**Background**

Owners of small MIG welders in home and repair workshops need to bring the welder, its shielding gas and its accessories to the job. We want a three-shelf welding cart that carries one welder and one upright gas cylinder. It is sold by post and put together by the buyer.

**Goals**

- Carry 80 kg in all: a 35 kg welder on top, 10 kg of wire, clamps and helmet in the middle, and a 35 kg cylinder at the bottom. Nothing may take a lasting set at 1.5 times these loads.
- Tilt the welder's controls up toward a standing user by 5 to 15 degrees.
- Let one person push and steer it at 600 to 800 mm above the floor, and turn it on the spot. It must take a 200 N push there when the wheels meet a sill.
- Restrain the cylinder at two heights. The upper restraint must hold 260 N rearward.
- Keep the torch and earth leads off the floor, one on each side, with up to 100 N on each.

**Constraints**

- 20,000 carts a year.
- At most 800 mm long, and able to pass a 500 mm gap between benches.
- Empty mass at most 16 kg, so that one person can lift it.
- Welders with feet up to 250 mm across; cylinders 140 to 178 mm in diameter.
- Level workshop floors, dry, with spatter and grinding dust.
- Ships flat; the buyer needs no more than two hand tools.
- Works cost, packed: at most 30 euros.

**Design reasoning**

**Where the weight goes**

The static loads are 345 N on top, 100 N in the middle and 345 N for the cylinder. The cylinder is the heaviest thing at the back, so it sets the rear wheels' load. If it stands at the back and to one side of its bay, it puts about 230 N on one wheel. Half of the remaining rear load adds 100 N. A 200 N push at 700 mm height, over a 530 mm wheelbase, adds 200 x 700 / 530 / 2 = 130 N. That makes 460 N, and I design each rear wheel for 500 N.

**Cylinder behind the welder, not beside it**

Side by side, a 250 mm welder and a 178 mm cylinder take 428 mm before any wheel is added. With a wheel some 50 mm thick on each side the cart is wider than the 500 mm gap. I put them in line instead: shelves in front, an upright panel, then an open bay. The base is 700 mm long and 290 mm wide. The bay is 271 mm long and 287 mm wide inside its lips, which leaves hand room round a 178 mm cylinder.

**A frame that packs flat**

A welded tube frame would be stiff, but it ships as a box of air and needs a jig and many welds. The cost aim and the flat carton rule it out. Three folded trays, two side rails and the panel do the same work when bolted together. The tray lips are the beams, the panel is the web against side sway, and two bolts at each rail joint resist racking.

With the push shared by two rails, each takes 100 N over a height of 527 mm. Split between head and foot, that is 26 Nm a joint. Over a 36 mm bolt pitch it is 730 N a bolt, or 730 / (6 x 1.5) = 81 MPa of bearing in the sheet.

All six pieces are 1.5 mm sheet: the bottom tray is HC260LA, the others are DC01. Their 0.83 m2 of sheet weighs 9.8 kg, in a cart of about 15 kg. Sheet of 2 mm would add 3.3 kg and break the 16 kg limit.

**Rails that lean back**

The rails lean back by 13.5 degrees. Their feet stand almost over the casters, and their heads meet the top tray 127 mm further back, nearer the middle of the welder. They are channels 75 mm wide with the flanges outward, so that their flat faces lie on the tray lips. One blank serves both hands and is folded opposite ways, which saves a die.

**A top tray that holds the welder by its slope**

The top tray falls 10 degrees to the rear. The welder's weight pushes it back with 345 x sin 10 = 60 N, and the rear lip stops it. The front lip is the pushing edge, 714 mm above the floor. The side lips turn down and bolt to the rails and panel. Four pressed beads stiffen the floor crosswise, and a small cleat ties the middle of the rear edge to the panel. The tray is 408 mm long, which keeps it within the length of the base.

**Folded pieces that have to nest**

The panel's lips lie outside the upper two trays, and its foot steps in to two tabs inside the bottom tray. Each fit has 0.5 mm a side. Four powder coats of 0.07 mm take 0.28 of the 1.0 mm in all, and the rest is for the scatter of the folds. The bolts draw the gap shut.

**Chains and keyholes**

A webbing strap burns in spatter, so two steel chains hold the cylinder, 200 and 529 mm above the floor. Each chain end goes through an 18 mm eye in the panel, which passes the 12 mm link. A link turned on edge then drops down a 4 mm slot, and the next link lies crosswise and cannot follow. Round a 178 mm cylinder the run is 70 + 322 + 70 = 462 mm. A chain of 26 links at 26 mm is 676 mm long, so there is enough left for both ends.

**Two casters and two fixed wheels**

Four casters would let the cart drift sideways, and a 70 mm wheel under 460 N climbs a sill far less easily than a large one. The rear therefore has 188 mm wheels that turn separately on a fixed 12 mm axle. At the front, two 70 mm casters share about 440 N. Their bolt heads end 6 mm below the mounting face and the fork's crown begins at 8 mm, so the fork clears them through a full turn. A 2 mm channel under the tray carries them.

With the casters 200 mm apart and swung inward, the cart would tip at 7 degrees with the welder on and 100 N on one hook. Welding machines usually have to stand 10, so the casters are 350 mm apart. The line from a caster's foot to the rear wheel's then passes 165 mm from the cart's middle, beside a centre of gravity that lies 30 mm toward the hook and 680 mm up, if the welder's own is 200 mm above its tray. (165 - 30) / 680 is a slope of 11 degrees.

The channel reaches 55 mm past the tray on each side, and the rails' feet end 1 mm above it. A caster swung outward touches the floor 51 mm outside the tray's flat floor, and it may carry 600 N. At 1.5 times that is 46 Nm in the channel. Lips 9.5 mm deep would give it 100 mm3 and 460 MPa; lips of 20 mm give 440 mm3 and 105 MPa, against 235.

The axle lies in the ears of a 2 mm pan spot welded under the bay. Two separate brackets would hold the axle too, but they would leave the thin floor under the cylinder without backing.

At 1.5 times the wheel load the axle sees 750 N x 35 mm = 26 Nm. Over 170 mm3 that is 155 MPa, and C45 yields above 300.

**The wheel as a riveted sandwich**

At 40,000 wheels a year, press and mould tools pay. Two discs from one 1.5 mm pressing clamp a moulded rubber tyre and are clinched back to back at three places. A tubular rivet is both hub and bearing. Its headed collar and rolled tail pinch the discs on a tube spacer 31 mm long, so the rolling force goes through the spacer and not the domes. The bore of 12.2 mm gives 0.2 mm of running play.

**How the pieces are made**

Trays, panel and rails are pierced and blanked from coil, folded and powder coated. This asks for one bend radius, round reliefs where folds meet, and holes clear of the bends. The hooks are stamped from 3 mm strip and zinc plated. The axle is sawn from bright bar and cross drilled. Casters, chains, R-clips, washers, bolts and nuts are bought. All 31 bolted joints use one M6 x 16 bolt.

**Order of assembly**

The factory welds the axle pan and caster channel to the bottom tray, coats them as one, and rivets the wheels. The buyer fits the axle and the greased wheels with washers and clips, then the panel, the rails and the casters. The middle tray slides in from the front. The cleat, top tray and hooks follow. The nuts stay finger tight until the cart stands square on a level floor. The chains go in last.

**Check against the brief**

- **Size:** met. The length is 700 mm, or about 704 with the casters swung forward; the width is 415 mm over the axle, and 456 mm with both casters swung outward.
- **Mass:** met as modelled, at about 15 kg. The 75 kg casters may weigh more than those drawn and use up part of what is left, so the cart must be weighed with them.
- **Control tilt and pushing edge:** met, at 10 degrees and 714 mm.
- **Turning on the spot:** met. The casters swivel fully and the rear wheels turn separately.
- **Welder feet 250 mm across:** met, on 284 mm of flat floor.
- **Cylinders of 140 to 178 mm:** met for size; they fit the bay and the chains.
- **80 kg at 1.5 times:** met by estimate in the bottom tray; the whole frame is still to be tested. With a 140 mm cylinder I estimate 160 MPa in the floor at the panel's foot bolt. Soft DC01 can yield at 140 and take a local set there, so the bottom tray is HC260LA, which holds at least 260, at a slightly higher price.
- **200 N push and 260 N restraint:** to be tested on the whole frame.
- **Leads:** met. 100 N gives 185 MPa at the hook's upper hole, against 235.
- **Spatter and dust:** steel chains answer the spatter at the cylinder. Wear of the greased hubs in grinding dust isn't shown, and must be tried on a loaded cart.
- **Two tools:** met with two 10 mm spanners, which must be open-ended for three of the nuts.
- **Flat packing:** met; the frame ships as separate pieces. The caster channel, 400 mm long, sets the carton's width.
- **Cost:** not costed; the packed cart must be priced against the 30 euros before release. The shared rail blank, shared disc pressing, one sheet thickness for trays, panel and rails, and single bolt serve it.

There are weak spots, and they stay open. The cart tips sideways most easily with the casters swung inward: I estimate 14 degrees with only the welder on, and 11 with 100 N on one hook as well, both still to be tested. It is for level floors only. The top tray has 405 mm between its end lips, so small welders with feet 450 mm apart do not fit. The client has yet to say whether the cart must take them; if so, the tray has to grow. On an uneven floor one caster may briefly carry nearly all of the front load. With 100 N on each hook, 430 mm ahead of the axle, that is 440 + 200 x 430 / 530 = 600 N, which is too much for a 40 kg caster, so these are rated for 75 kg, or 735 N. Their plate, height and room for the bolt heads are still to be checked.

The model that follows still draws the casters at the size of a 40 kg type. It can't be released before a 75 kg caster is shown to fit.

design.py (build123d, millimetres) builds the pieces and their assembly, and ends with product, the parts list, where each made piece names the folder of its shop programs. Its other words: bodies: what moves as one, the first standing still; joins: how the copies of a body hold; joints: a tree, each at 0 in the pose drawn; flexible: thin and springy; rolls: how it runs on the floor; order: each copy with the way it comes from, and how far; show: about six seconds of the product at work; set: formed after fitting; along: threaded on before the wire is fixed; in_place: wound, tied or threaded where it sits; carries: the load of its use; yearly: how many are made in a year; spec: the ratings, loads, sizes and flows of such a product.

FILE: design.py
"""Three-shelf welding cart of bolted sheet steel. x runs from the casters to the cylinder bay; -y is the cart's left."""
from collections import Counter, namedtuple
from math import cos, radians, sin, tan

from build123d import *


SIDES = (-1, 1)
BACK, ACROSS, UP, DOWN = (1, 0, 0), (0, 1, 0), (0, 0, 1), (0, 0, -1)
ON_END, HANGING = (Align.CENTER, Align.CENTER, Align.MIN), (Align.CENTER, Align.CENTER, Align.MAX)
SHEET = 1.5  # every inside bend radius is one thickness
BEND = 2 * SHEET  # outside radius of a fold
CORNER_R = 2
RELIEF_R, CORNER_CLOSE = 1, 2  # a round relief where two folds meet; the lips flare to close the corner again
BOLT_HOLE = 7  # clearance for M6, with room for the powder coat

# Trays
TRAY_W = 290  # all three alike, so that the rails lie flat on their lips
BASE_L, BASE_LIP, BASE_Z = 700, 35, 108
CYLINDER_D = 178  # the gas cylinder that the bay takes
MID_L, MID_LIP, MID_Z, MID_BOLT_UP = 365, 24, 449, 15
TOP_L, TOP_LIP, TOP_Z, TOP_BOLT_DOWN = 408, 20, 625, 11  # TOP_Z: the floor's rear edge
TOP_SLOPE, TOP_BEVEL = 10, 18
TOP_EAR = 8  # the side lips run on toward the panel, round the last bolt
BEAD_L, BEAD_W, BEAD_R, BEAD_H, BEAD_PITCH, BEADS = 195, 10, 4, 4, 90, 4  # pressed down across the top tray's floor
NEST_GAP = 0.5  # a side, where one folded piece goes into another: room for two powder coats and the scatter of the folds

# Rear panel
PANEL_X, PANEL_TOP, PANEL_LIP = 427, 630, 24
PANEL_BOLT_IN, PANEL_BOLT_UP = 13, 15
PANEL_STEP, PANEL_SLOT = BASE_LIP - SHEET + 1, 10  # just above the bottom tray's lips the panel steps in, to two tabs
MID_GAP, TOP_GAP = 0.8, 3.2  # from the panel's front to the middle tray's rear lip, and from its back to the top tray's rear edge
KEY_EYE, KEY_SLOT, KEY_DROP = 18, 4, 28
KEY_Y, KEY_Z = 70, (228, 557)  # a pair of keyholes for each chain
CLEAT_W, CLEAT_DOWN, CLEAT_ALONG, CLEAT_END = 30, 16, 20, 12

# Rails and hooks
RAIL_W, RAIL_LIP, RAIL_LEAN = 75, 14, 13.5
RAIL_X, RAIL_UP = 52, 22  # the middle of the foot's pair of bolts
RAIL_BELOW, RAIL_ABOVE = 15, 10.5  # beyond the lowest and the highest pair
RAIL_CHAMFER, RAIL_BEVEL, BOLT_PAIR = (14, 7), 14, 36
HOOK_T, HOOK_W, HOOK_TIP_R, HOOK_PITCH = 3, 18, 8.5, 33
HOOK_TAIL, HOOK_STEP, HOOK_OUT, HOOK_TIP = 17, 15.5, 38, 76  # step and tip: above the upper bolt

# Axle
AXLE_D, AXLE_L, AXLE_X, AXLE_CHAMFER, CLIP_HOLE = 12, 415, 597, 1, 2.5
HANGER_T, HANGER_X, HANGER_L, HANGER_LIP = 2, 510, 120, 12  # a pan under the cylinder's place
EAR_H, EAR_BEVEL, EAR_HOLE = 28, 10, 12.5  # its two ends, which take the axle
AXLE_WASHER_T, END_FLOAT = 2.5, 0.5
CLIP_WIRE, CLIP_TIP, CLIP_BACK, CLIP_LOOP_R, CLIP_TURN = 2, 21, 23, 6, 25
CLIP_SPRING = 0.55  # the bow presses on the axle, by 0.3 once the leg has taken up its play

# Rear wheels; sections are (radius, distance from the wheel's middle plane)
WHEEL_D, WHEEL_Y, TYRE_W, TYRE_WIDEST = 188, 179, 33, 80
TREAD_W, TREAD_CROWN, GROOVES, GROOVE_PITCH, GROOVE_R = 22, 2, 3, 5.5, 0.8
TYRE_SQUEEZE = 0.8  # each disc presses so far into the tyre's bead
DISC_T, DISC_FILLET, HUB_SEAT = SHEET, 4.5, 15.5
BOSS = ((14, HUB_SEAT), (18, 13))
DOME_R, DOME_FOOT = 52, 47
RIM_D, RIM = 136, ((60, 0), (63.5, 7.5), (68.6, 10.3))
WHEEL_TURN = (58, 30)
CLINCHES, CLINCH_CIRCLE, CLINCH_PUNCH = 3, 53, 5
CLINCH_NECK, CLINCH_LOCK, CLINCH_DIE, CLINCH_PROUD, CLINCH_FLOOR = 5.8, 6.4, 8, 1.4, 0.4
HUB_D, HUB_BORE, HUB_HOLE = 16, 12.2, 16.2
HUB_COLLAR_D, HUB_COLLAR_T, HUB_FILLET = 21, 3, 0.2
HUB_OUT, HUB_TAIL_T, DRILL_POINT = 18.5, 1, 118  # the tail is drilled thin, so that it rolls over long before the shank yields
SPACER_D, SPACER_WALL = 22, 2.5

# Casters, on a channel under the front of the bottom tray that reaches out past its sides
CHANNEL_T, CHANNEL_W, CHANNEL_L, CHANNEL_LIP = 2, 98, 400, 20
CASTER_X, CASTER_Y, CASTER_TRAIL = CHANNEL_W / 2, 175, 18
CASTER_D, CASTER_W, CASTER_PIN = 70, 24, 6
CASTER_HOLES, CASTER_PLATE, CASTER_T = (54, 28), (70, 46), 2
RACE_D, RACE_H = 38, 8
FORK_W, FORK_CROWN, FORK_SKIRT, FORK_NOSE, FORK_EYE = 40, 35, 22, 16, 8

# Fasteners: outside diameter and thickness of the M6 washers; lock washers lie flat, as tightened
WASHERS = {"Wide washer": (24, 1.2), "Large washer": (32, 1.5), "Plain washer": (12, 1.6), "Lock washer": (11.8, 1.6)}
BOLT_D, BOLT_L, HEX_AF, HEAD_H, NUT_H, WASHER_BORE = 6, 16, 10, 4, 5.2, 6.4  # one length for all joints

LINK_WIRE, LINK_W, LINK_PITCH, LINKS = 3, 12, 26, 26
LINK_STEP = LINK_PITCH - 1
CHAINS = (
    ((560, 133),
     (-180, -145, -135, -145, -105, -70, -50, -30, 15, 50, 70, 105, 140, 170, -145, -110, -70, -30, 15, 65, 110, 120, 145, 170, -160, -130),
     (0, 0, 0, -5, 5, 0, 0, 0, -5, 5, 0, 0, 0, 0, 0, 0, 0, 0, 0, 0, 0, -20, 0, 20, -3, 0),
     (45, -45, 20, -45, 40, -40, 25, -40, 45, -35, 30, -45, 35, -40, 45, -35, 45, -45, 45, -45, 45, -35, 35, -60, 25, 90)),
    ((440, -60),
     (40, 65, 65, 105, 115, 135, 105, 70, 35, 0, 20, -20, -50, -75, -110, -150, -175, 170, -165, -135, -95, -75, -55, -10, 15, 25),
     (0, 0, 0, 0, 0, 0, 0, -5, 5, 0, -15, -5, 15, -20, 0, 20, 0, -5, -15, 10, 15, 0, -20, -3, 20, 0),
     (45, -20, 45, -40, 45, -30, 40, -45, 45, -35, 50, -20, 75, -5, 80, -20, 65, -45, 20, -70, 35, -35, 30, -65, 10, 90)),
)

# Places that follow from the sizes
PANEL_W = TRAY_W + 2 * (SHEET + NEST_GAP)  # the panel's lips lie outside the upper trays,
TABS_W = TRAY_W - 2 * (SHEET + NEST_GAP)  # and its tabs inside the bottom tray
BEAD_PLACES = [at.position + (TOP_L / 2, 0) for at in GridLocations(BEAD_PITCH, 0, BEADS, 1)]
AXLE_Z = WHEEL_D / 2
WASHER_Y = (TRAY_W / 2, WHEEL_Y + HUB_OUT + END_FLOAT)  # the inner faces of the washers on each side of a wheel
HUB_IN = WHEEL_Y - WASHER_Y[0] - AXLE_WASHER_T - END_FLOAT
CLIP_Y = WASHER_Y[1] + AXLE_WASHER_T + CLIP_WIRE / 2
BOSS_TOP = HUB_SEAT + DISC_T
CLINCH_DEEP = DISC_T + CLINCH_PROUD - CLINCH_FLOOR  # into the inner disc
CASTER_H = BASE_Z - CHANNEL_T
UP_RAIL = Vector(sin(radians(RAIL_LEAN)), 0, cos(radians(RAIL_LEAN)))
ACROSS_RAIL = Vector(UP_RAIL.Z, 0, -UP_RAIL.X)
BASE = Plane((0, 0, BASE_Z))
HANGER = Plane((HANGER_X, 0, BASE_Z - HANGER_T))
MID = Plane((PANEL_X - SHEET - MID_GAP - MID_L, 0, MID_Z))
TOP = Plane(Pos(PANEL_X - TOP_GAP, 0, TOP_Z) * Rot(Y=TOP_SLOPE) * Pos(-TOP_L, 0, -SHEET))
PANEL = Plane((PANEL_X, 0, BASE_Z + SHEET), x_dir=(0, 0, 1), z_dir=(-1, 0, 0))
RAIL_FOOT = Vector(RAIL_X, 0, BASE_Z + RAIL_UP)


def pair(middle, along):
    return [middle + along * (s * BOLT_PAIR / 2) for s in SIDES]


# Bolts through the sides, on the cart's middle plane
MID_BOLT_LEVEL, TOP_BOLT_LEVEL = MID.offset(MID_BOLT_UP), TOP.offset(SHEET - TOP_BOLT_DOWN)
RAIL_HEAD = TOP_BOLT_LEVEL.intersect(Axis(RAIL_FOOT, UP_RAIL))
FOOT_BOLTS = pair(RAIL_FOOT, ACROSS_RAIL)
MID_BOLTS = pair(MID_BOLT_LEVEL.intersect(Axis(RAIL_FOOT, UP_RAIL)), MID.x_dir)
TOP_BOLTS = pair(RAIL_HEAD, TOP.x_dir)
HOOK_HOLES = [TOP_BOLTS[0] - UP_RAIL * (k * HOOK_PITCH) for k in (1, 2, 3)]
PANEL_BOLTS = [level.intersect(Axis((PANEL_X - PANEL_BOLT_IN, 0, 0), UP)) for level in (BASE.offset(PANEL_BOLT_UP), MID_BOLT_LEVEL, TOP_BOLT_LEVEL)]
# Bolts through the caster channel, the floors and the panel
CASTER_BOLTS = [Vector(CASTER_X, s * CASTER_Y, BASE_Z) + at.position for s in SIDES for at in GridLocations(*CASTER_HOLES, 2, 2)]
FLOOR_BOLT = Vector(PANEL_X - PANEL_BOLT_IN, 0, BASE_Z)
CLEAT_BOLTS = (TOP.from_local_coords((TOP_L - CLEAT_ALONG, 0, SHEET)), Vector(PANEL_X, 0, PANEL_TOP - CLEAT_DOWN))
CLEAT = Plane(CLEAT_BOLTS[1] - (SHEET, 0, 0), x_dir=PANEL.x_dir, z_dir=PANEL.z_dir)


def rail_plane(side, origin=RAIL_FOOT, out=0):
    return Plane(origin + (0, side * (TRAY_W / 2 + out), 0), x_dir=UP_RAIL, z_dir=(0, side, 0))


def lip(start, end, height, bevels=(-CORNER_CLOSE, -CORNER_CLOSE), down=False, t=SHEET):
    """A folded lip on the edge from start to end of a sheet that lies to its left; height is taken over the sheet."""
    edge = Vector(end) - Vector(start)
    with BuildPart() as flange:
        with BuildSketch(Plane.XZ):
            Rectangle(edge.length, t, align=Align.MIN)
        revolve(axis=Axis((0, 0, 2 * t), (-1, 0, 0)), revolution_arc=90)
        with BuildSketch(Plane.XZ.offset(t)) as leg:
            Polygon((0, 2 * t), (edge.length, 2 * t), (edge.length, 3 * t), (edge.length - bevels[1], height), (bevels[0], height), (0, 3 * t), align=None)
            fillet(leg.vertices().group_by(Axis.Y)[-1], CORNER_R)
        extrude(amount=t)
        if down:
            mirror(about=Plane.XY.offset(t / 2), mode=Mode.REPLACE)
    return Plane(start, x_dir=edge).location * flange.part


def bolt_holes(plane, points, along, d=BOLT_HOLE):
    """Clearance holes through a piece that lies on plane; points and direction are the cart's."""
    with Locations([plane.location.inverse() * Plane(p, z_dir=along).location for p in points]):
        Cylinder(d / 2, 2 * TRAY_W, mode=Mode.SUBTRACT)


def floor(length, width, t=SHEET, relief=RELIEF_R):
    """A tray's flat floor with relieved corners, and its left, rear, right and front edge."""
    front, rear, half = 2 * t, length - 2 * t, width / 2 - 2 * t
    corners = [Vector(front, -half), Vector(rear, -half), Vector(rear, half), Vector(front, half)]
    with BuildPart() as sheet:
        with BuildSketch():
            Polygon(corners, align=None)
            with Locations(corners):
                Circle(relief, mode=Mode.SUBTRACT)
        extrude(amount=t)
    sides = [(a, b, (b - a).normalized() * relief) for a, b in zip(corners, corners[1:] + corners[:1])]
    return sheet.part, [(a + inset, b - inset) for a, b, inset in sides]


def make_bottom_tray():
    sheet, edges = floor(BASE_L, TRAY_W)
    with BuildPart() as tray:
        add(sheet)
        add([lip(*edge, BASE_LIP) for edge in edges])
        bolt_holes(BASE, [*FOOT_BOLTS, PANEL_BOLTS[0]], ACROSS)
        bolt_holes(BASE, [FLOOR_BOLT], UP)
    return tray.part


def make_middle_tray():
    sheet, edges = floor(MID_L, TRAY_W)
    with BuildPart() as tray:
        add(sheet)
        add([lip(*edge, MID_LIP) for edge in edges])
        bolt_holes(MID, [*MID_BOLTS, PANEL_BOLTS[1]], ACROSS)
    return tray.part


def make_top_tray(beads=BEAD_PLACES):
    sheet, (left, rear, right, front) = floor(TOP_L, TRAY_W)
    with BuildPart() as tray:
        add(sheet)
        add([lip(*left, TOP_LIP, (TOP_BEVEL, -TOP_EAR), down=True), lip(*right, TOP_LIP, (-TOP_EAR, TOP_BEVEL), down=True)])
        add([lip(*edge, TOP_LIP, (TOP_BEVEL, TOP_BEVEL)) for edge in (front, rear)])
        bolt_holes(TOP, [*TOP_BOLTS, PANEL_BOLTS[2]], ACROSS)
        bolt_holes(TOP, CLEAT_BOLTS[:1], TOP.z_dir)
        for at in beads:
            for level, mode in ((0, Mode.ADD), (SHEET, Mode.SUBTRACT)):
                with BuildSketch(Plane(at + (0, 0, level))):
                    RectangleRounded(BEAD_W + 2 * BEAD_H, BEAD_L + 2 * BEAD_H, BEAD_R + BEAD_H)
                extrude(amount=-BEAD_H, taper=45, mode=mode)
    return tray.part


def make_caster_channel():
    front, rear, half = 2 * CHANNEL_T, CHANNEL_W - 2 * CHANNEL_T, CHANNEL_L / 2
    corners = [(rear, -half), (rear, half), (front, half), (front, -half)]
    with BuildPart() as channel:
        with BuildSketch():
            Polygon(corners, align=None)
        extrude(amount=CHANNEL_T)
        add([lip(*edge, CHANNEL_LIP, (0, 0), down=True, t=CHANNEL_T) for edge in (corners[:2], corners[2:])])
        bolt_holes(BASE, CASTER_BOLTS, UP)
    return channel.part


def make_rear_panel():
    top, wide, narrow = PANEL_TOP - PANEL.origin.Z, PANEL_W / 2 - BEND, TABS_W / 2 - BEND
    sheet, (left, _, right, foot) = floor(top, TABS_W)
    tabs = ((left[0], (PANEL_STEP - PANEL_SLOT, -narrow)), ((PANEL_STEP - PANEL_SLOT, narrow), right[1]))
    sides = (((PANEL_STEP, -wide), (top, -wide)), ((top, wide), (PANEL_STEP, wide)))
    with BuildPart() as panel:
        add(sheet)
        with Locations((PANEL_STEP, 0)):
            Box(top - PANEL_STEP, 2 * wide, SHEET, align=(Align.MIN, Align.CENTER, Align.MIN))
        with BuildSketch():
            with Locations([(PANEL_STEP - PANEL_SLOT / 2, s * narrow) for s in SIDES]):
                Circle(PANEL_SLOT / 2)
            with Locations([(z - PANEL.origin.Z, s * KEY_Y) for z in KEY_Z for s in SIDES]):
                Circle(KEY_EYE / 2)
                with Locations((-KEY_DROP / 2, 0)):
                    SlotCenterToCenter(KEY_DROP, KEY_SLOT)
        extrude(amount=SHEET, mode=Mode.SUBTRACT)
        add([lip(*edge, PANEL_LIP, (0, 0)) for edge in (*sides, *tabs, foot)])
        bolt_holes(PANEL, PANEL_BOLTS, ACROSS)
        bolt_holes(PANEL, [FLOOR_BOLT], UP)
        bolt_holes(PANEL, CLEAT_BOLTS[1:], BACK)
    return panel.part


def make_rail(side):
    head, half = (RAIL_HEAD - RAIL_FOOT).length + RAIL_ABOVE, RAIL_W / 2 - BEND
    low, high, end = RAIL_CHAMFER[0] - RAIL_BELOW, head - RAIL_CHAMFER[0], half - RAIL_CHAMFER[1]
    with BuildPart() as rail:
        with BuildSketch():
            Polygon((-RAIL_BELOW, -end), (low, -half), (high, -half), (head, -end), (head, end), (high, half), (low, half), (-RAIL_BELOW, end), align=None)
        extrude(amount=SHEET)
        add([lip(*edge, RAIL_LIP, (RAIL_BEVEL, RAIL_BEVEL)) for edge in (((low, -half), (high, -half)), ((high, half), (low, half)))])
        bolt_holes(rail_plane(side), FOOT_BOLTS + MID_BOLTS + TOP_BOLTS + HOOK_HOLES, ACROSS)
    return rail.part


def make_left_rail():
    return make_rail(-1)


def make_right_rail():
    return make_rail(1)


def make_hook():
    low, step, high = HOOK_T / 2, HOOK_STEP - HOOK_T / 2, HOOK_OUT - HOOK_T / 2
    with BuildPart() as hook:
        with BuildLine(Plane.XZ) as middle:
            FilletPolyline((-HOOK_PITCH - HOOK_TAIL, low), (step, low), (step, high), (HOOK_TIP, high), radius=1.5 * HOOK_T)
        with BuildSketch(Plane(middle.line @ 0, x_dir=(0, 1, 0), z_dir=(1, 0, 0))):
            Rectangle(HOOK_W, HOOK_T)
        sweep()
        fillet(hook.edges().filter_by(Axis.Z).group_by(Axis.X)[0], CORNER_R)
        fillet(hook.edges().filter_by(Axis.Z).group_by(Axis.X)[-1], HOOK_TIP_R)
        with Locations((0, 0), (-HOOK_PITCH, 0)):
            Hole(BOLT_HOLE / 2)
    return hook.part


def make_cleat():
    """Ties the middle of the top tray's rear edge to the panel."""
    under = TOP.offset(-SHEET / 2)
    knee = CLEAT.to_local_coords(under.intersect(Axis(CLEAT.origin + CLEAT.z_dir * (SHEET / 2), CLEAT.x_dir)))
    tip = CLEAT.to_local_coords(under.from_local_coords((TOP_L - CLEAT_ALONG - CLEAT_END, 0)))
    with BuildPart() as cleat:
        with BuildLine() as middle:
            FilletPolyline((-CLEAT_END, 0, SHEET / 2), knee, tip, radius=1.5 * SHEET)
        with BuildSketch(Plane(middle.line @ 0, x_dir=(0, 1, 0), z_dir=(1, 0, 0))):
            Rectangle(CLEAT_W, SHEET)
        sweep()
        ends = cleat.edges().filter_by(lambda e: abs(e.length - SHEET) < 0.01).sort_by_distance(knee)
        fillet(ends[-4:], CORNER_R)
        bolt_holes(CLEAT, CLEAT_BOLTS[:1], TOP.z_dir)
        bolt_holes(CLEAT, CLEAT_BOLTS[1:], BACK)
    return cleat.part


def make_axle_hanger():
    """Backs the bay's floor from side to side; its ears stand right under the tray's side lips."""
    sheet, (left, rear, right, front) = floor(HANGER_L, TRAY_W, HANGER_T, relief=HANGER_T)
    with BuildPart() as hanger:
        add(sheet)
        add([lip(*edge, HANGER_LIP, (0, 0), down=True, t=HANGER_T) for edge in (front, rear)])
        add([lip(*edge, EAR_H, (EAR_BEVEL, EAR_BEVEL), down=True, t=HANGER_T) for edge in (left, right)])
        bolt_holes(HANGER, [(AXLE_X, 0, AXLE_Z)], ACROSS, EAR_HOLE)
    return hanger.part


def make_axle():
    with BuildPart() as axle:
        Cylinder(AXLE_D / 2, AXLE_L)
        chamfer(axle.edges().filter_by(GeomType.CIRCLE), AXLE_CHAMFER)
        with Locations([Plane.YZ.location * Pos(0, s * CLIP_Y) for s in SIDES]):
            Hole(CLIP_HOLE / 2)
    return axle.part


def disc_line():
    """The wheel disc's hollow side, from the axis to the rim's edge."""
    with BuildLine() as line:
        Polyline((0, HUB_SEAT), *BOSS)
        RadiusArc(BOSS[-1], (DOME_FOOT, 0), DOME_R)
        Polyline((DOME_FOOT, 0), *RIM)
    wire = line.wire()
    return wire.fillet_2d(DISC_FILLET, wire.vertices().sort_by(Axis.X)[1:-1])


def plain_disc():
    """Either half of a wheel's centre, before the two are clinched."""
    hollow = disc_line()
    with BuildPart() as disc:
        with BuildSketch(Plane.XZ):
            with BuildLine():
                add(hollow)
                offset(amount=DISC_T, side=Side.LEFT, kind=Kind.INTERSECTION)
            make_face()
        revolve()
        Cylinder(RIM_D / 2, TYRE_W * 2, mode=Mode.INTERSECT)
        Hole(HUB_HOLE / 2)
    return disc.part


def make_wheel_disc():
    """The outer half: the clinching punch dents it, and spreads each dent's floor inside the inner disc."""
    plain = plain_disc()
    with BuildPart() as disc:
        add(plain)
        with PolarLocations(CLINCH_CIRCLE, CLINCHES):
            Cone(CLINCH_LOCK / 2, CLINCH_NECK / 2, CLINCH_DEEP, align=HANGING)
            with Locations((0, 0, DISC_T)):
                Cylinder(CLINCH_PUNCH / 2, DISC_T + CLINCH_DEEP - CLINCH_FLOOR, align=HANGING, mode=Mode.SUBTRACT)
    return disc.part


def make_inner_disc():
    """The inner half: the clinching die leaves a button round each of the outer disc's dents."""
    plain = plain_disc()
    with BuildPart() as disc:
        add(plain)
        with PolarLocations(CLINCH_CIRCLE, CLINCHES):
            Cylinder(CLINCH_DIE / 2, DISC_T + CLINCH_PROUD, align=ON_END)
            Cone(CLINCH_NECK / 2, CLINCH_LOCK / 2, CLINCH_DEEP, align=ON_END, mode=Mode.SUBTRACT)
    return disc.part


def make_tyre():
    root, knee, edge = (Vector(point) + (0, TYRE_SQUEEZE) for point in RIM)
    bead = (root + knee) / 2
    shoulder = (WHEEL_D / 2 - TREAD_CROWN, TREAD_W / 2)
    with BuildPart() as tyre:
        with BuildSketch(Plane.XZ):
            with BuildLine():
                Line((bead.X, 0), bead)
                FilletPolyline(bead, knee, edge, radius=DISC_FILLET)
                ThreePointArc(edge, (TYRE_WIDEST, TYRE_W / 2), shoulder)
                mirror(about=Plane.XZ)
                tread = ThreePointArc(shoulder, (WHEEL_D / 2, 0), (shoulder[0], -shoulder[1]))
            make_face()
            with Locations([tread @ (0.5 + (k - (GROOVES - 1) / 2) * GROOVE_PITCH / tread.length) for k in range(GROOVES)]):
                Circle(GROOVE_R, mode=Mode.SUBTRACT)
        revolve()
    return tyre.part

def make_hub_bush():
    """A tubular rivet: its headed collar and rolled tail pinch both discs on the spacer. It reaches in to the axle hanger, and runs greased."""
    mouth, roll = HUB_D / 2 - HUB_TAIL_T, HUB_OUT - BOSS_TOP
    with BuildPart() as bush:
        with Locations((0, 0, -HUB_IN)):
            Cylinder(HUB_D / 2, HUB_IN + BOSS_TOP, align=ON_END)
        with Locations((0, 0, -BOSS_TOP)):
            Cylinder(HUB_COLLAR_D / 2, HUB_COLLAR_T, align=HANGING)
        fillet(bush.edges().filter_by(GeomType.CIRCLE).sort_by(Axis.Z)[:-1], HUB_FILLET)
        Hole(HUB_BORE / 2)
        with Locations((0, 0, BOSS_TOP)):
            Cone(0, mouth, mouth / tan(radians(DRILL_POINT / 2)), align=HANGING, mode=Mode.SUBTRACT)
        with BuildSketch(Plane.XZ):
            with Locations((mouth + roll, BOSS_TOP)):
                Circle(roll)
                Circle(roll - HUB_TAIL_T, mode=Mode.SUBTRACT)
                Rectangle(2 * roll, roll, align=(Align.CENTER, Align.MAX), mode=Mode.SUBTRACT)
        revolve()
    return bush.part


def make_hub_spacer():
    """Stands round the bush between the two bosses: it backs them while the tail is rolled, and keeps the wheel square."""
    with BuildPart() as spacer:
        Cylinder(SPACER_D / 2, 2 * HUB_SEAT)
        Hole(SPACER_D / 2 - SPACER_WALL)
    return spacer.part


# Bought parts

def make_caster_plate():
    with BuildPart() as plate:
        with BuildSketch():
            RectangleRounded(*CASTER_PLATE, 6)
            with GridLocations(*CASTER_HOLES, 2, 2):
                Circle(BOLT_HOLE / 2, mode=Mode.SUBTRACT)
        extrude(amount=-CASTER_T)
        Cylinder(RACE_D / 2, RACE_H, align=HANGING)
        fillet(plate.edges().sort_by(Axis.Z)[0], 3)
    return plate.part

def make_caster_fork():
    r, axle = FORK_W / 2, (CASTER_TRAIL, CASTER_D / 2 - CASTER_H)
    with BuildPart() as fork:
        with BuildSketch(Plane.XZ):
            with Locations((-r, -RACE_H)):
                Rectangle(FORK_CROWN, CASTER_T, align=(Align.MIN, Align.MAX))
            with Locations((FORK_NOSE - r, -RACE_H - FORK_SKIRT)):
                Circle(FORK_NOSE)
            with Locations(axle):
                Circle(FORK_EYE)
            make_hull()
        extrude(amount=r, both=True)
        with BuildSketch():
            SlotCenterPoint((CASTER_D / 2, 0), (0, 0), FORK_W)
        extrude(amount=-CASTER_H, mode=Mode.INTERSECT)
        with BuildSketch(Plane.XY.offset(-RACE_H - CASTER_T)):
            SlotCenterPoint((CASTER_D / 2, 0), (0, 0), FORK_W - 2 * CASTER_T)
        extrude(amount=-CASTER_H, mode=Mode.SUBTRACT)
        with Locations(Plane.XZ.location * Pos(axle)):
            Cylinder(CASTER_PIN / 2, FORK_W + CASTER_T)  # tubular rivet
            Hole(CASTER_PIN / 4)
    return fork.part


def make_caster_wheel():
    with BuildPart() as wheel:
        Cylinder(CASTER_D / 2, CASTER_W)
        fillet(wheel.edges().filter_by(GeomType.CIRCLE), CASTER_W / 5)
        with Locations([(0, 0, s * CASTER_W / 2) for s in SIDES]):
            Cylinder(CASTER_D * 0.35, CASTER_W / 4, mode=Mode.SUBTRACT)
        Cylinder(FORK_EYE, FORK_W - 2 * CASTER_T - 2 * END_FLOAT)
        Hole(CASTER_PIN / 2 + 0.1)
    return wheel.part


def make_r_clip():
    bow = (AXLE_D + CLIP_WIRE) / 2 - CLIP_SPRING
    with BuildPart() as clip:
        with BuildLine():
            leg = Line((-CLIP_TIP, 0), (CLIP_BACK, 0))
            loop = JernArc(leg @ 1, leg % 1, CLIP_LOOP_R, -200)
            seat = CenterArc((0, 0), bow, -60, -60)
            Spline(loop @ 1, seat @ 0, tangents=(loop % 1, seat % 0), tangent_scalars=(2, 0.6))
            lead = JernArc(seat @ 1, seat % 1, 1.5 * CLIP_WIRE, 70)
            PolarLine(lead @ 1, 10, direction=lead % 1)
        with BuildSketch(Plane.YZ.offset(-CLIP_TIP)):
            Circle(CLIP_WIRE / 2)
        sweep()
    return clip.part


def make_chain_link():
    with BuildSketch() as oval:
        SlotOverall(LINK_PITCH + LINK_WIRE, LINK_W - LINK_WIRE)
    with BuildPart() as link:
        with BuildSketch(oval.wire() ^ 0):
            Circle(LINK_WIRE / 2)
        sweep(path=oval.wire())
    return link.part


def heap(start, headings, dips, leans):
    eye = BASE.offset(SHEET + LINK_WIRE / 2 + (LINK_W - LINK_WIRE) / 2 * sin(radians(leans[0]))).from_local_coords(start)
    for heading, dip, lean in zip(headings, dips, leans):
        way = Pos(eye) * Rot(Z=heading) * Rot(Y=dip)
        yield way * Pos(LINK_STEP / 2, 0) * Rot(X=lean)
        eye = (way * Pos(LINK_STEP, 0)).position


def make_washer(outside, thickness, bore=WASHER_BORE, slit=0):
    with BuildPart() as washer:
        with BuildSketch():
            Circle(outside / 2)
            Circle(bore / 2, mode=Mode.SUBTRACT)
            if slit:
                Rectangle(outside, slit, align=(Align.MIN, Align.CENTER), mode=Mode.SUBTRACT)
        extrude(amount=thickness)
    return washer.part


def hexagon(height):
    corner, drop = HEX_AF / 2 / cos(radians(30)), 0.6
    with BuildPart() as prism:
        Cylinder(corner, height, align=ON_END)
        chamfer(prism.edges().filter_by(GeomType.CIRCLE), drop)
        with BuildSketch():
            RegularPolygon(corner, 6)
        extrude(amount=height, mode=Mode.INTERSECT)
    return prism.part


def make_bolt():
    with BuildPart() as bolt:
        Cylinder(BOLT_D / 2, BOLT_L, align=HANGING)
        chamfer(bolt.edges().sort_by(Axis.Z)[0], 0.6)
        add(hexagon(HEAD_H))
    return bolt.part


def make_nut():
    with BuildPart() as nut:
        add(hexagon(NUT_H))
        Hole(BOLT_D / 2)
    return nut.part


# Bolted joints: the face under the head, the thickness gripped, and the washers under head and lock washer
WIDE, LARGE, PLAIN, LOCK = WASHERS
Bolted = namedtuple("Bolted", "stage at out grip outer inner", defaults=(None, PLAIN))
RAILS_W, HOOKS_W = TRAY_W + 2 * SHEET, TRAY_W + 2 * (SHEET + HOOK_T)


def both_sides(stage, points, width, *stack):
    return [Bolted(stage, p + (0, s * width / 2, 0), (0, s, 0), *stack) for s in SIDES for p in points]


BOLTED = [
    *[Bolted("casters", p - (0, 0, CHANNEL_T + CASTER_T), DOWN, CHANNEL_T + CASTER_T) for p in CASTER_BOLTS],
    Bolted("panel", FLOOR_BOLT, DOWN, 2 * SHEET, WIDE),
    *both_sides("panel", PANEL_BOLTS[:1], TRAY_W, 2 * SHEET + NEST_GAP, WIDE),
    *both_sides("rails", FOOT_BOLTS, RAILS_W, 2 * SHEET, WIDE, WIDE),
    *both_sides("middle", MID_BOLTS, RAILS_W, 2 * SHEET, WIDE, WIDE),
    *both_sides("middle", PANEL_BOLTS[1:2], PANEL_W, 2 * SHEET + NEST_GAP, WIDE),
    Bolted("cleat", CLEAT_BOLTS[1], BACK, 2 * SHEET, LARGE),
    Bolted("top", CLEAT_BOLTS[0], tuple(TOP.z_dir), 2 * SHEET, WIDE),
    *both_sides("top", PANEL_BOLTS[2:], PANEL_W, 2 * SHEET + NEST_GAP, WIDE),
    *both_sides("top", TOP_BOLTS[1:], RAILS_W, 2 * SHEET, WIDE),
    *both_sides("hooks", TOP_BOLTS[:1], HOOKS_W, HOOK_T + 2 * SHEET),
    *both_sides("hooks", HOOK_HOLES[:1], HOOKS_W, SHEET + HOOK_T, None, LARGE),
]
Fastener = namedtuple("Fastener", "kind name place stage layer way")


def fasteners():
    count = Counter()
    for joint in BOLTED:
        face = Plane(joint.at, z_dir=joint.out).location
        head = WASHERS[joint.outer][1] if joint.outer else 0
        inner = -joint.grip - WASHERS[joint.inner][1]
        lock, out = inner - WASHERS[LOCK][1], Vector(joint.out)
        stack = ((joint.outer, 0, out), ("Bolt", head, out), (joint.inner, inner, -out), (LOCK, lock, -out), ("Nut", lock - NUT_H, -out))
        for layer, (kind, z, way) in enumerate(stack):
            if kind:
                count[kind] += 1
                yield Fastener(kind, f"{kind}-{count[kind]}", face * Pos(0, 0, z), joint.stage, layer, way)


FASTENERS = list(fasteners())


def placed(kind, piece):
    return [f.place * piece for f in FASTENERS if f.kind == kind]


def on_axle(side, y, turn=0):
    """A place on the axle, y out from its middle, with z pointing outward."""
    return Pos(AXLE_X, side * y, AXLE_Z) * Rot(X=-90 * side) * Rot(Z=-turn * side)


if __name__ == "__main__":
    hook, outer, inner, tyre, bush = make_hook(), make_wheel_disc(), make_inner_disc(), make_tyre(), make_hub_bush()
    spacer, clip, link = make_hub_spacer(), make_r_clip(), make_chain_link()
    plate, fork, caster_wheel = make_caster_plate(), make_caster_fork(), make_caster_wheel()
    axle_washer = make_washer(2 * AXLE_D, AXLE_WASHER_T, AXLE_D + 1)
    wheels = [on_axle(s, WHEEL_Y, turn) for s, turn in zip(SIDES, WHEEL_TURN)]
    casters = [Pos(CASTER_X, s * CASTER_Y, CASTER_H) for s in SIDES]
    assembly = Compound(children=[
        BASE.location * make_bottom_tray(),  # Bottom tray-1
        MID.location * make_middle_tray(),  # Middle tray-1
        TOP.location * make_top_tray(),  # Top tray-1
        PANEL.location * make_rear_panel(),  # Rear panel-1
        rail_plane(-1).location * make_left_rail(),  # Left rail-1
        rail_plane(1).location * make_right_rail(),  # Right rail-1
        CLEAT.location * make_cleat(),  # Cleat-1
        *[rail_plane(s, TOP_BOLTS[0], SHEET).location * hook for s in SIDES],  # Hook
        BASE.offset(-CHANNEL_T).location * make_caster_channel(),  # Caster channel-1
        HANGER.location * make_axle_hanger(),  # Axle hanger-1
        on_axle(-1, 0, CLIP_TURN) * make_axle(),  # Axle-1
        *[at * tyre for at in wheels],  # Tyre
        *[at * outer for at in wheels],  # Wheel disc
        *[at * Rot(X=180) * inner for at in wheels],  # Inner disc
        *[at * bush for at in wheels],  # Hub bush
        *[at * spacer for at in wheels],  # Hub spacer
        *[on_axle(s, y) * axle_washer for s in SIDES for y in WASHER_Y],  # Axle washer
        *[on_axle(s, CLIP_Y, CLIP_TURN) * clip for s in SIDES],  # R-clip
        *[at * plate for at in casters],  # Caster plate
        *[at * fork for at in casters],  # Caster fork
        *[at * Pos(CASTER_TRAIL, 0, CASTER_D / 2 - CASTER_H) * Rot(X=90) * caster_wheel for at in casters],  # Caster wheel
        *[at * link for chain in CHAINS for at in heap(*chain)],  # Chain link
        *placed("Bolt", make_bolt()),  # Bolt
        *placed("Nut", make_nut()),  # Nut
        *placed(WIDE, make_washer(*WASHERS[WIDE])),  # Wide washer
        *placed(LARGE, make_washer(*WASHERS[LARGE])),  # Large washer
        *placed(PLAIN, make_washer(*WASHERS[PLAIN])),  # Plain washer
        *placed(LOCK, make_washer(*WASHERS[LOCK], slit=1)),  # Lock washer
    ])

BLACK, ZINC = "black paint", "zinc steel"  # the black is a gloss powder coat
CASTER = "swivel plate caster 70 mm, 75 kg"
MADE = {
    ("steel HC260LA", BLACK): ("Bottom tray",),
    ("steel DC01", BLACK): ("Middle tray", "Top tray", "Rear panel", "Left rail", "Right rail", "Cleat"),
    ("mild steel S235", BLACK): ("Caster channel", "Axle hanger"),
    ("mild steel S235", ZINC): ("Hook", "Hub spacer"),
    ("cold-heading steel C10C", ZINC): ("Hub bush",),
    ("steel C45", ZINC): ("Axle",),
    ("steel DC01", ZINC): ("Wheel disc", "Inner disc"),
    ("rubber NR", "black rubber"): ("Tyre",),
}
SET = ("Wheel disc", "Inner disc", "Hub bush")  # once the tyre is in, the discs are clinched and the bush's tail is rolled over
HANDS = (("left", 1, -1), ("right", 2, 1))
CHAIN_LINKS = [[f"Chain link-{n * LINKS + k + 1}" for k in range(LINKS)] for n in range(len(CHAINS))]


def put(*names, way=UP, travel=60):
    return {"put": list(names), "from": list(way), "travel": travel}


def bolt_up(stage):
    """Steps that fit one stage's fasteners, those of a kind and direction together."""
    steps = {}
    for f in sorted((f for f in FASTENERS if f.stage == stage), key=lambda f: f.layer):
        steps.setdefault((f.layer, tuple(f.way)), []).append(f.name)
    return [put(*names, way=way, travel=BOLT_L + 1) for (_, way), names in steps.items()]


def wheel_parts(n):
    return [f"{piece}-{n}" for piece in ("Hub bush", "Inner disc", "Hub spacer", "Tyre", "Wheel disc")]


def fit_wheel(hand, n, side):
    parts, out = wheel_parts(n), (0, side, 0)
    return [
        {"group": f"{hand} wheel", "steps": [{"put": parts[:1]}, *[put(name, way=out) for name in parts[1:]]]},
        put(f"Axle washer-{2 * n - 1}", way=out), put(f"@{hand} wheel", way=out), put(f"Axle washer-{2 * n}", way=out),
        put(f"R-clip-{n}", way=on_axle(side, 0, CLIP_TURN).x_axis.direction, travel=35),
    ]


product = {
    "name": "Welding cart",
    "yearly": 20000,
    "pieces": {
        **{name: {"folder": name.lower().replace(" ", "_"), "material": material, "finish": finish, "set": name in SET} for (material, finish), names in MADE.items() for name in names},
        "Caster plate": {"bought": CASTER, "material": "steel DC01", "finish": ZINC},
        "Caster fork": {"bought": CASTER, "material": "steel DC01", "finish": ZINC},
        "Caster wheel": {"bought": CASTER, "material": "PP", "finish": "black plastic"},
        "Chain link": {"bought": f"welded chain DIN 5685 C 3 x 26, in lengths of {LINKS} links", "material": "mild steel S235", "finish": ZINC},
        "R-clip": {"bought": "R-clip 2 mm for a 12 mm shaft", "material": "spring steel", "finish": ZINC, "flexible": True},
        "Axle washer": {"bought": "ISO7089 M12", "finish": ZINC},
        "Bolt": {"bought": f"ISO4017 M6x{BOLT_L}", "finish": ZINC},
        "Nut": {"bought": "ISO4032 M6", "finish": ZINC},
        PLAIN: {"bought": "ISO7089 M6", "finish": ZINC},
        LOCK: {"bought": "spring lock washer DIN 127 B6", "material": "spring steel", "finish": ZINC},
        WIDE: {"bought": "fender washer 6.4 x 24 x 1.2", "material": "steel DC01", "finish": ZINC},
        LARGE: {"bought": "fender washer 6.4 x 32 x 1.5", "material": "steel DC01", "finish": ZINC},
    },
    "bodies": {
        "frame": ["Bottom tray-1"],  # with the axle, its washers and clips, which only the friction of the hanger's holes keeps from turning
        **{f"{hand} wheel": wheel_parts(n) for hand, n, _ in HANDS},
        **{f"{hand} fork": [f"Caster fork-{n}"] for hand, n, _ in HANDS},
        **{f"{hand} caster wheel": [f"Caster wheel-{n}"] for hand, n, _ in HANDS},
    },
    "joins": [
        ["Axle hanger-1", "Bottom tray-1", "weld"],  # five spot welds along each of its lips, in a jig that takes the ears' holes and the tray's rear lip
        ["Caster channel-1", "Bottom tray-1", "weld"],  # in a jig that takes the caster holes and the tray's front and side lips; three spot welds beside each side lip of the tray, three along each of its own
        *[[f"Wheel disc-{n}", f"Inner disc-{n}", "stake"] for n in (1, 2)],  # the three clinches
        *[[f"Hub bush-{n}", f"{disc}-{n}", "stake"] for n in (1, 2) for disc in ("Wheel disc", "Inner disc")],
        *[[f"R-clip-{n}", "Axle-1", "snap"] for n in (1, 2)],  # the bow springs over the axle
        *[[*links, "linked"] for chain in CHAIN_LINKS for links in zip(chain, chain[1:])],
        *[[chain[-1], "Bottom tray-1", "rests"] for chain in CHAIN_LINKS],  # stowed, and lying still; in use a link near each end drops on edge into a keyhole's slot
    ],
    "joints": [joint for hand, n, side in HANDS for joint in (
        {"name": f"{hand} wheel", "type": "hinge", "on": "frame", "moves": f"{hand} wheel", "at": [AXLE_X, side * WHEEL_Y, AXLE_Z], "axis": [0, 1, 0]},
        {"name": f"{hand} swivel", "type": "hinge", "on": "frame", "moves": f"{hand} fork", "at": [CASTER_X, side * CASTER_Y, CASTER_H - RACE_H], "axis": [0, 0, 1]},
        {"name": f"{hand} caster wheel", "type": "hinge", "on": f"{hand} fork", "moves": f"{hand} caster wheel", "at": [CASTER_X + CASTER_TRAIL, side * CASTER_Y, CASTER_D / 2], "axis": [0, 1, 0]},
    )],
    "rolls": {"along": [-1, 0, 0], "wheels": [wheel for hand, n, _ in HANDS for wheel in ([f"{hand} wheel", f"Tyre-{n}"], [f"{hand} caster wheel", f"Caster wheel-{n}"])]},
    "order": [  # the frame's nuts stay finger tight until the cart stands square
        {"put": ["Bottom tray-1"]},
        put("Axle hanger-1", "Caster channel-1", way=DOWN),
        put("Axle-1", way=(0, -1, 0), travel=AXLE_L),
        *[step for hand in HANDS for step in fit_wheel(*hand)],
        put("Rear panel-1"), *bolt_up("panel"),
        put("Left rail-1", way=(0, -1, 0)), put("Right rail-1", way=(0, 1, 0)), *bolt_up("rails"),
        *[put(f"Caster plate-{n}", f"Caster fork-{n}", f"Caster wheel-{n}", way=DOWN) for n in (1, 2)], *bolt_up("casters"),
        put("Middle tray-1", way=(-1, 0, 0), travel=MID_L), *bolt_up("middle"),
        put("Cleat-1", way=(-1, 0, 0)), *bolt_up("cleat"),
        put("Top tray-1"), *bolt_up("top"),
        *[put(f"Hook-{n}", way=(0, side, 0)) for _, n, side in HANDS], *bolt_up("hooks"),
        *[{"put": [link], "in_place": "poured"} for chain in CHAIN_LINKS for link in reversed(chain)],  # each chain comes whole, and is let down link by link
    ],
    "show": [
        {"move": {"roll": 350}, "seconds": 2},
        {"move": {"left swivel": 360, "right swivel": 360}, "seconds": 2},
        {"move": {"roll": 700}, "seconds": 2},
    ],
    "carries": [  # 80 kg in all
        {"on": ["Top tray-1"], "newtons": 345},  # the welder
        {"on": ["Middle tray-1"], "newtons": 100},  # supplies
        {"on": ["Bottom tray-1"], "newtons": 345},  # the cylinder, which stands in the bay only
    ],
    "spec": {"size": [BASE_L, AXLE_L, None], "grams": 15000, "loads": [
        {"on": "Hook-1", "newtons": 100, "way": DOWN, "at": rail_plane(-1, TOP_BOLTS[0], SHEET).from_local_coords((HOOK_STEP, 0, HOOK_OUT - 2 * HOOK_T))},  # cables, and a hand on them
        {"on": "Top tray-1", "newtons": 200, "way": BACK, "at": TOP.from_local_coords((0, 0, TOP_LIP / 2))},  # pushed over a sill
        {"on": "Bottom tray-1", "newtons": 345, "way": DOWN, "at": [PANEL_X + CYLINDER_D / 2, 0, BASE_Z + SHEET]},  # the cylinder, against the panel
        {"on": "Rear panel-1", "newtons": 130, "way": BACK, "at": [PANEL_X, KEY_Y, KEY_Z[1] - KEY_DROP]},  # one end of the upper chain
    ]},
}
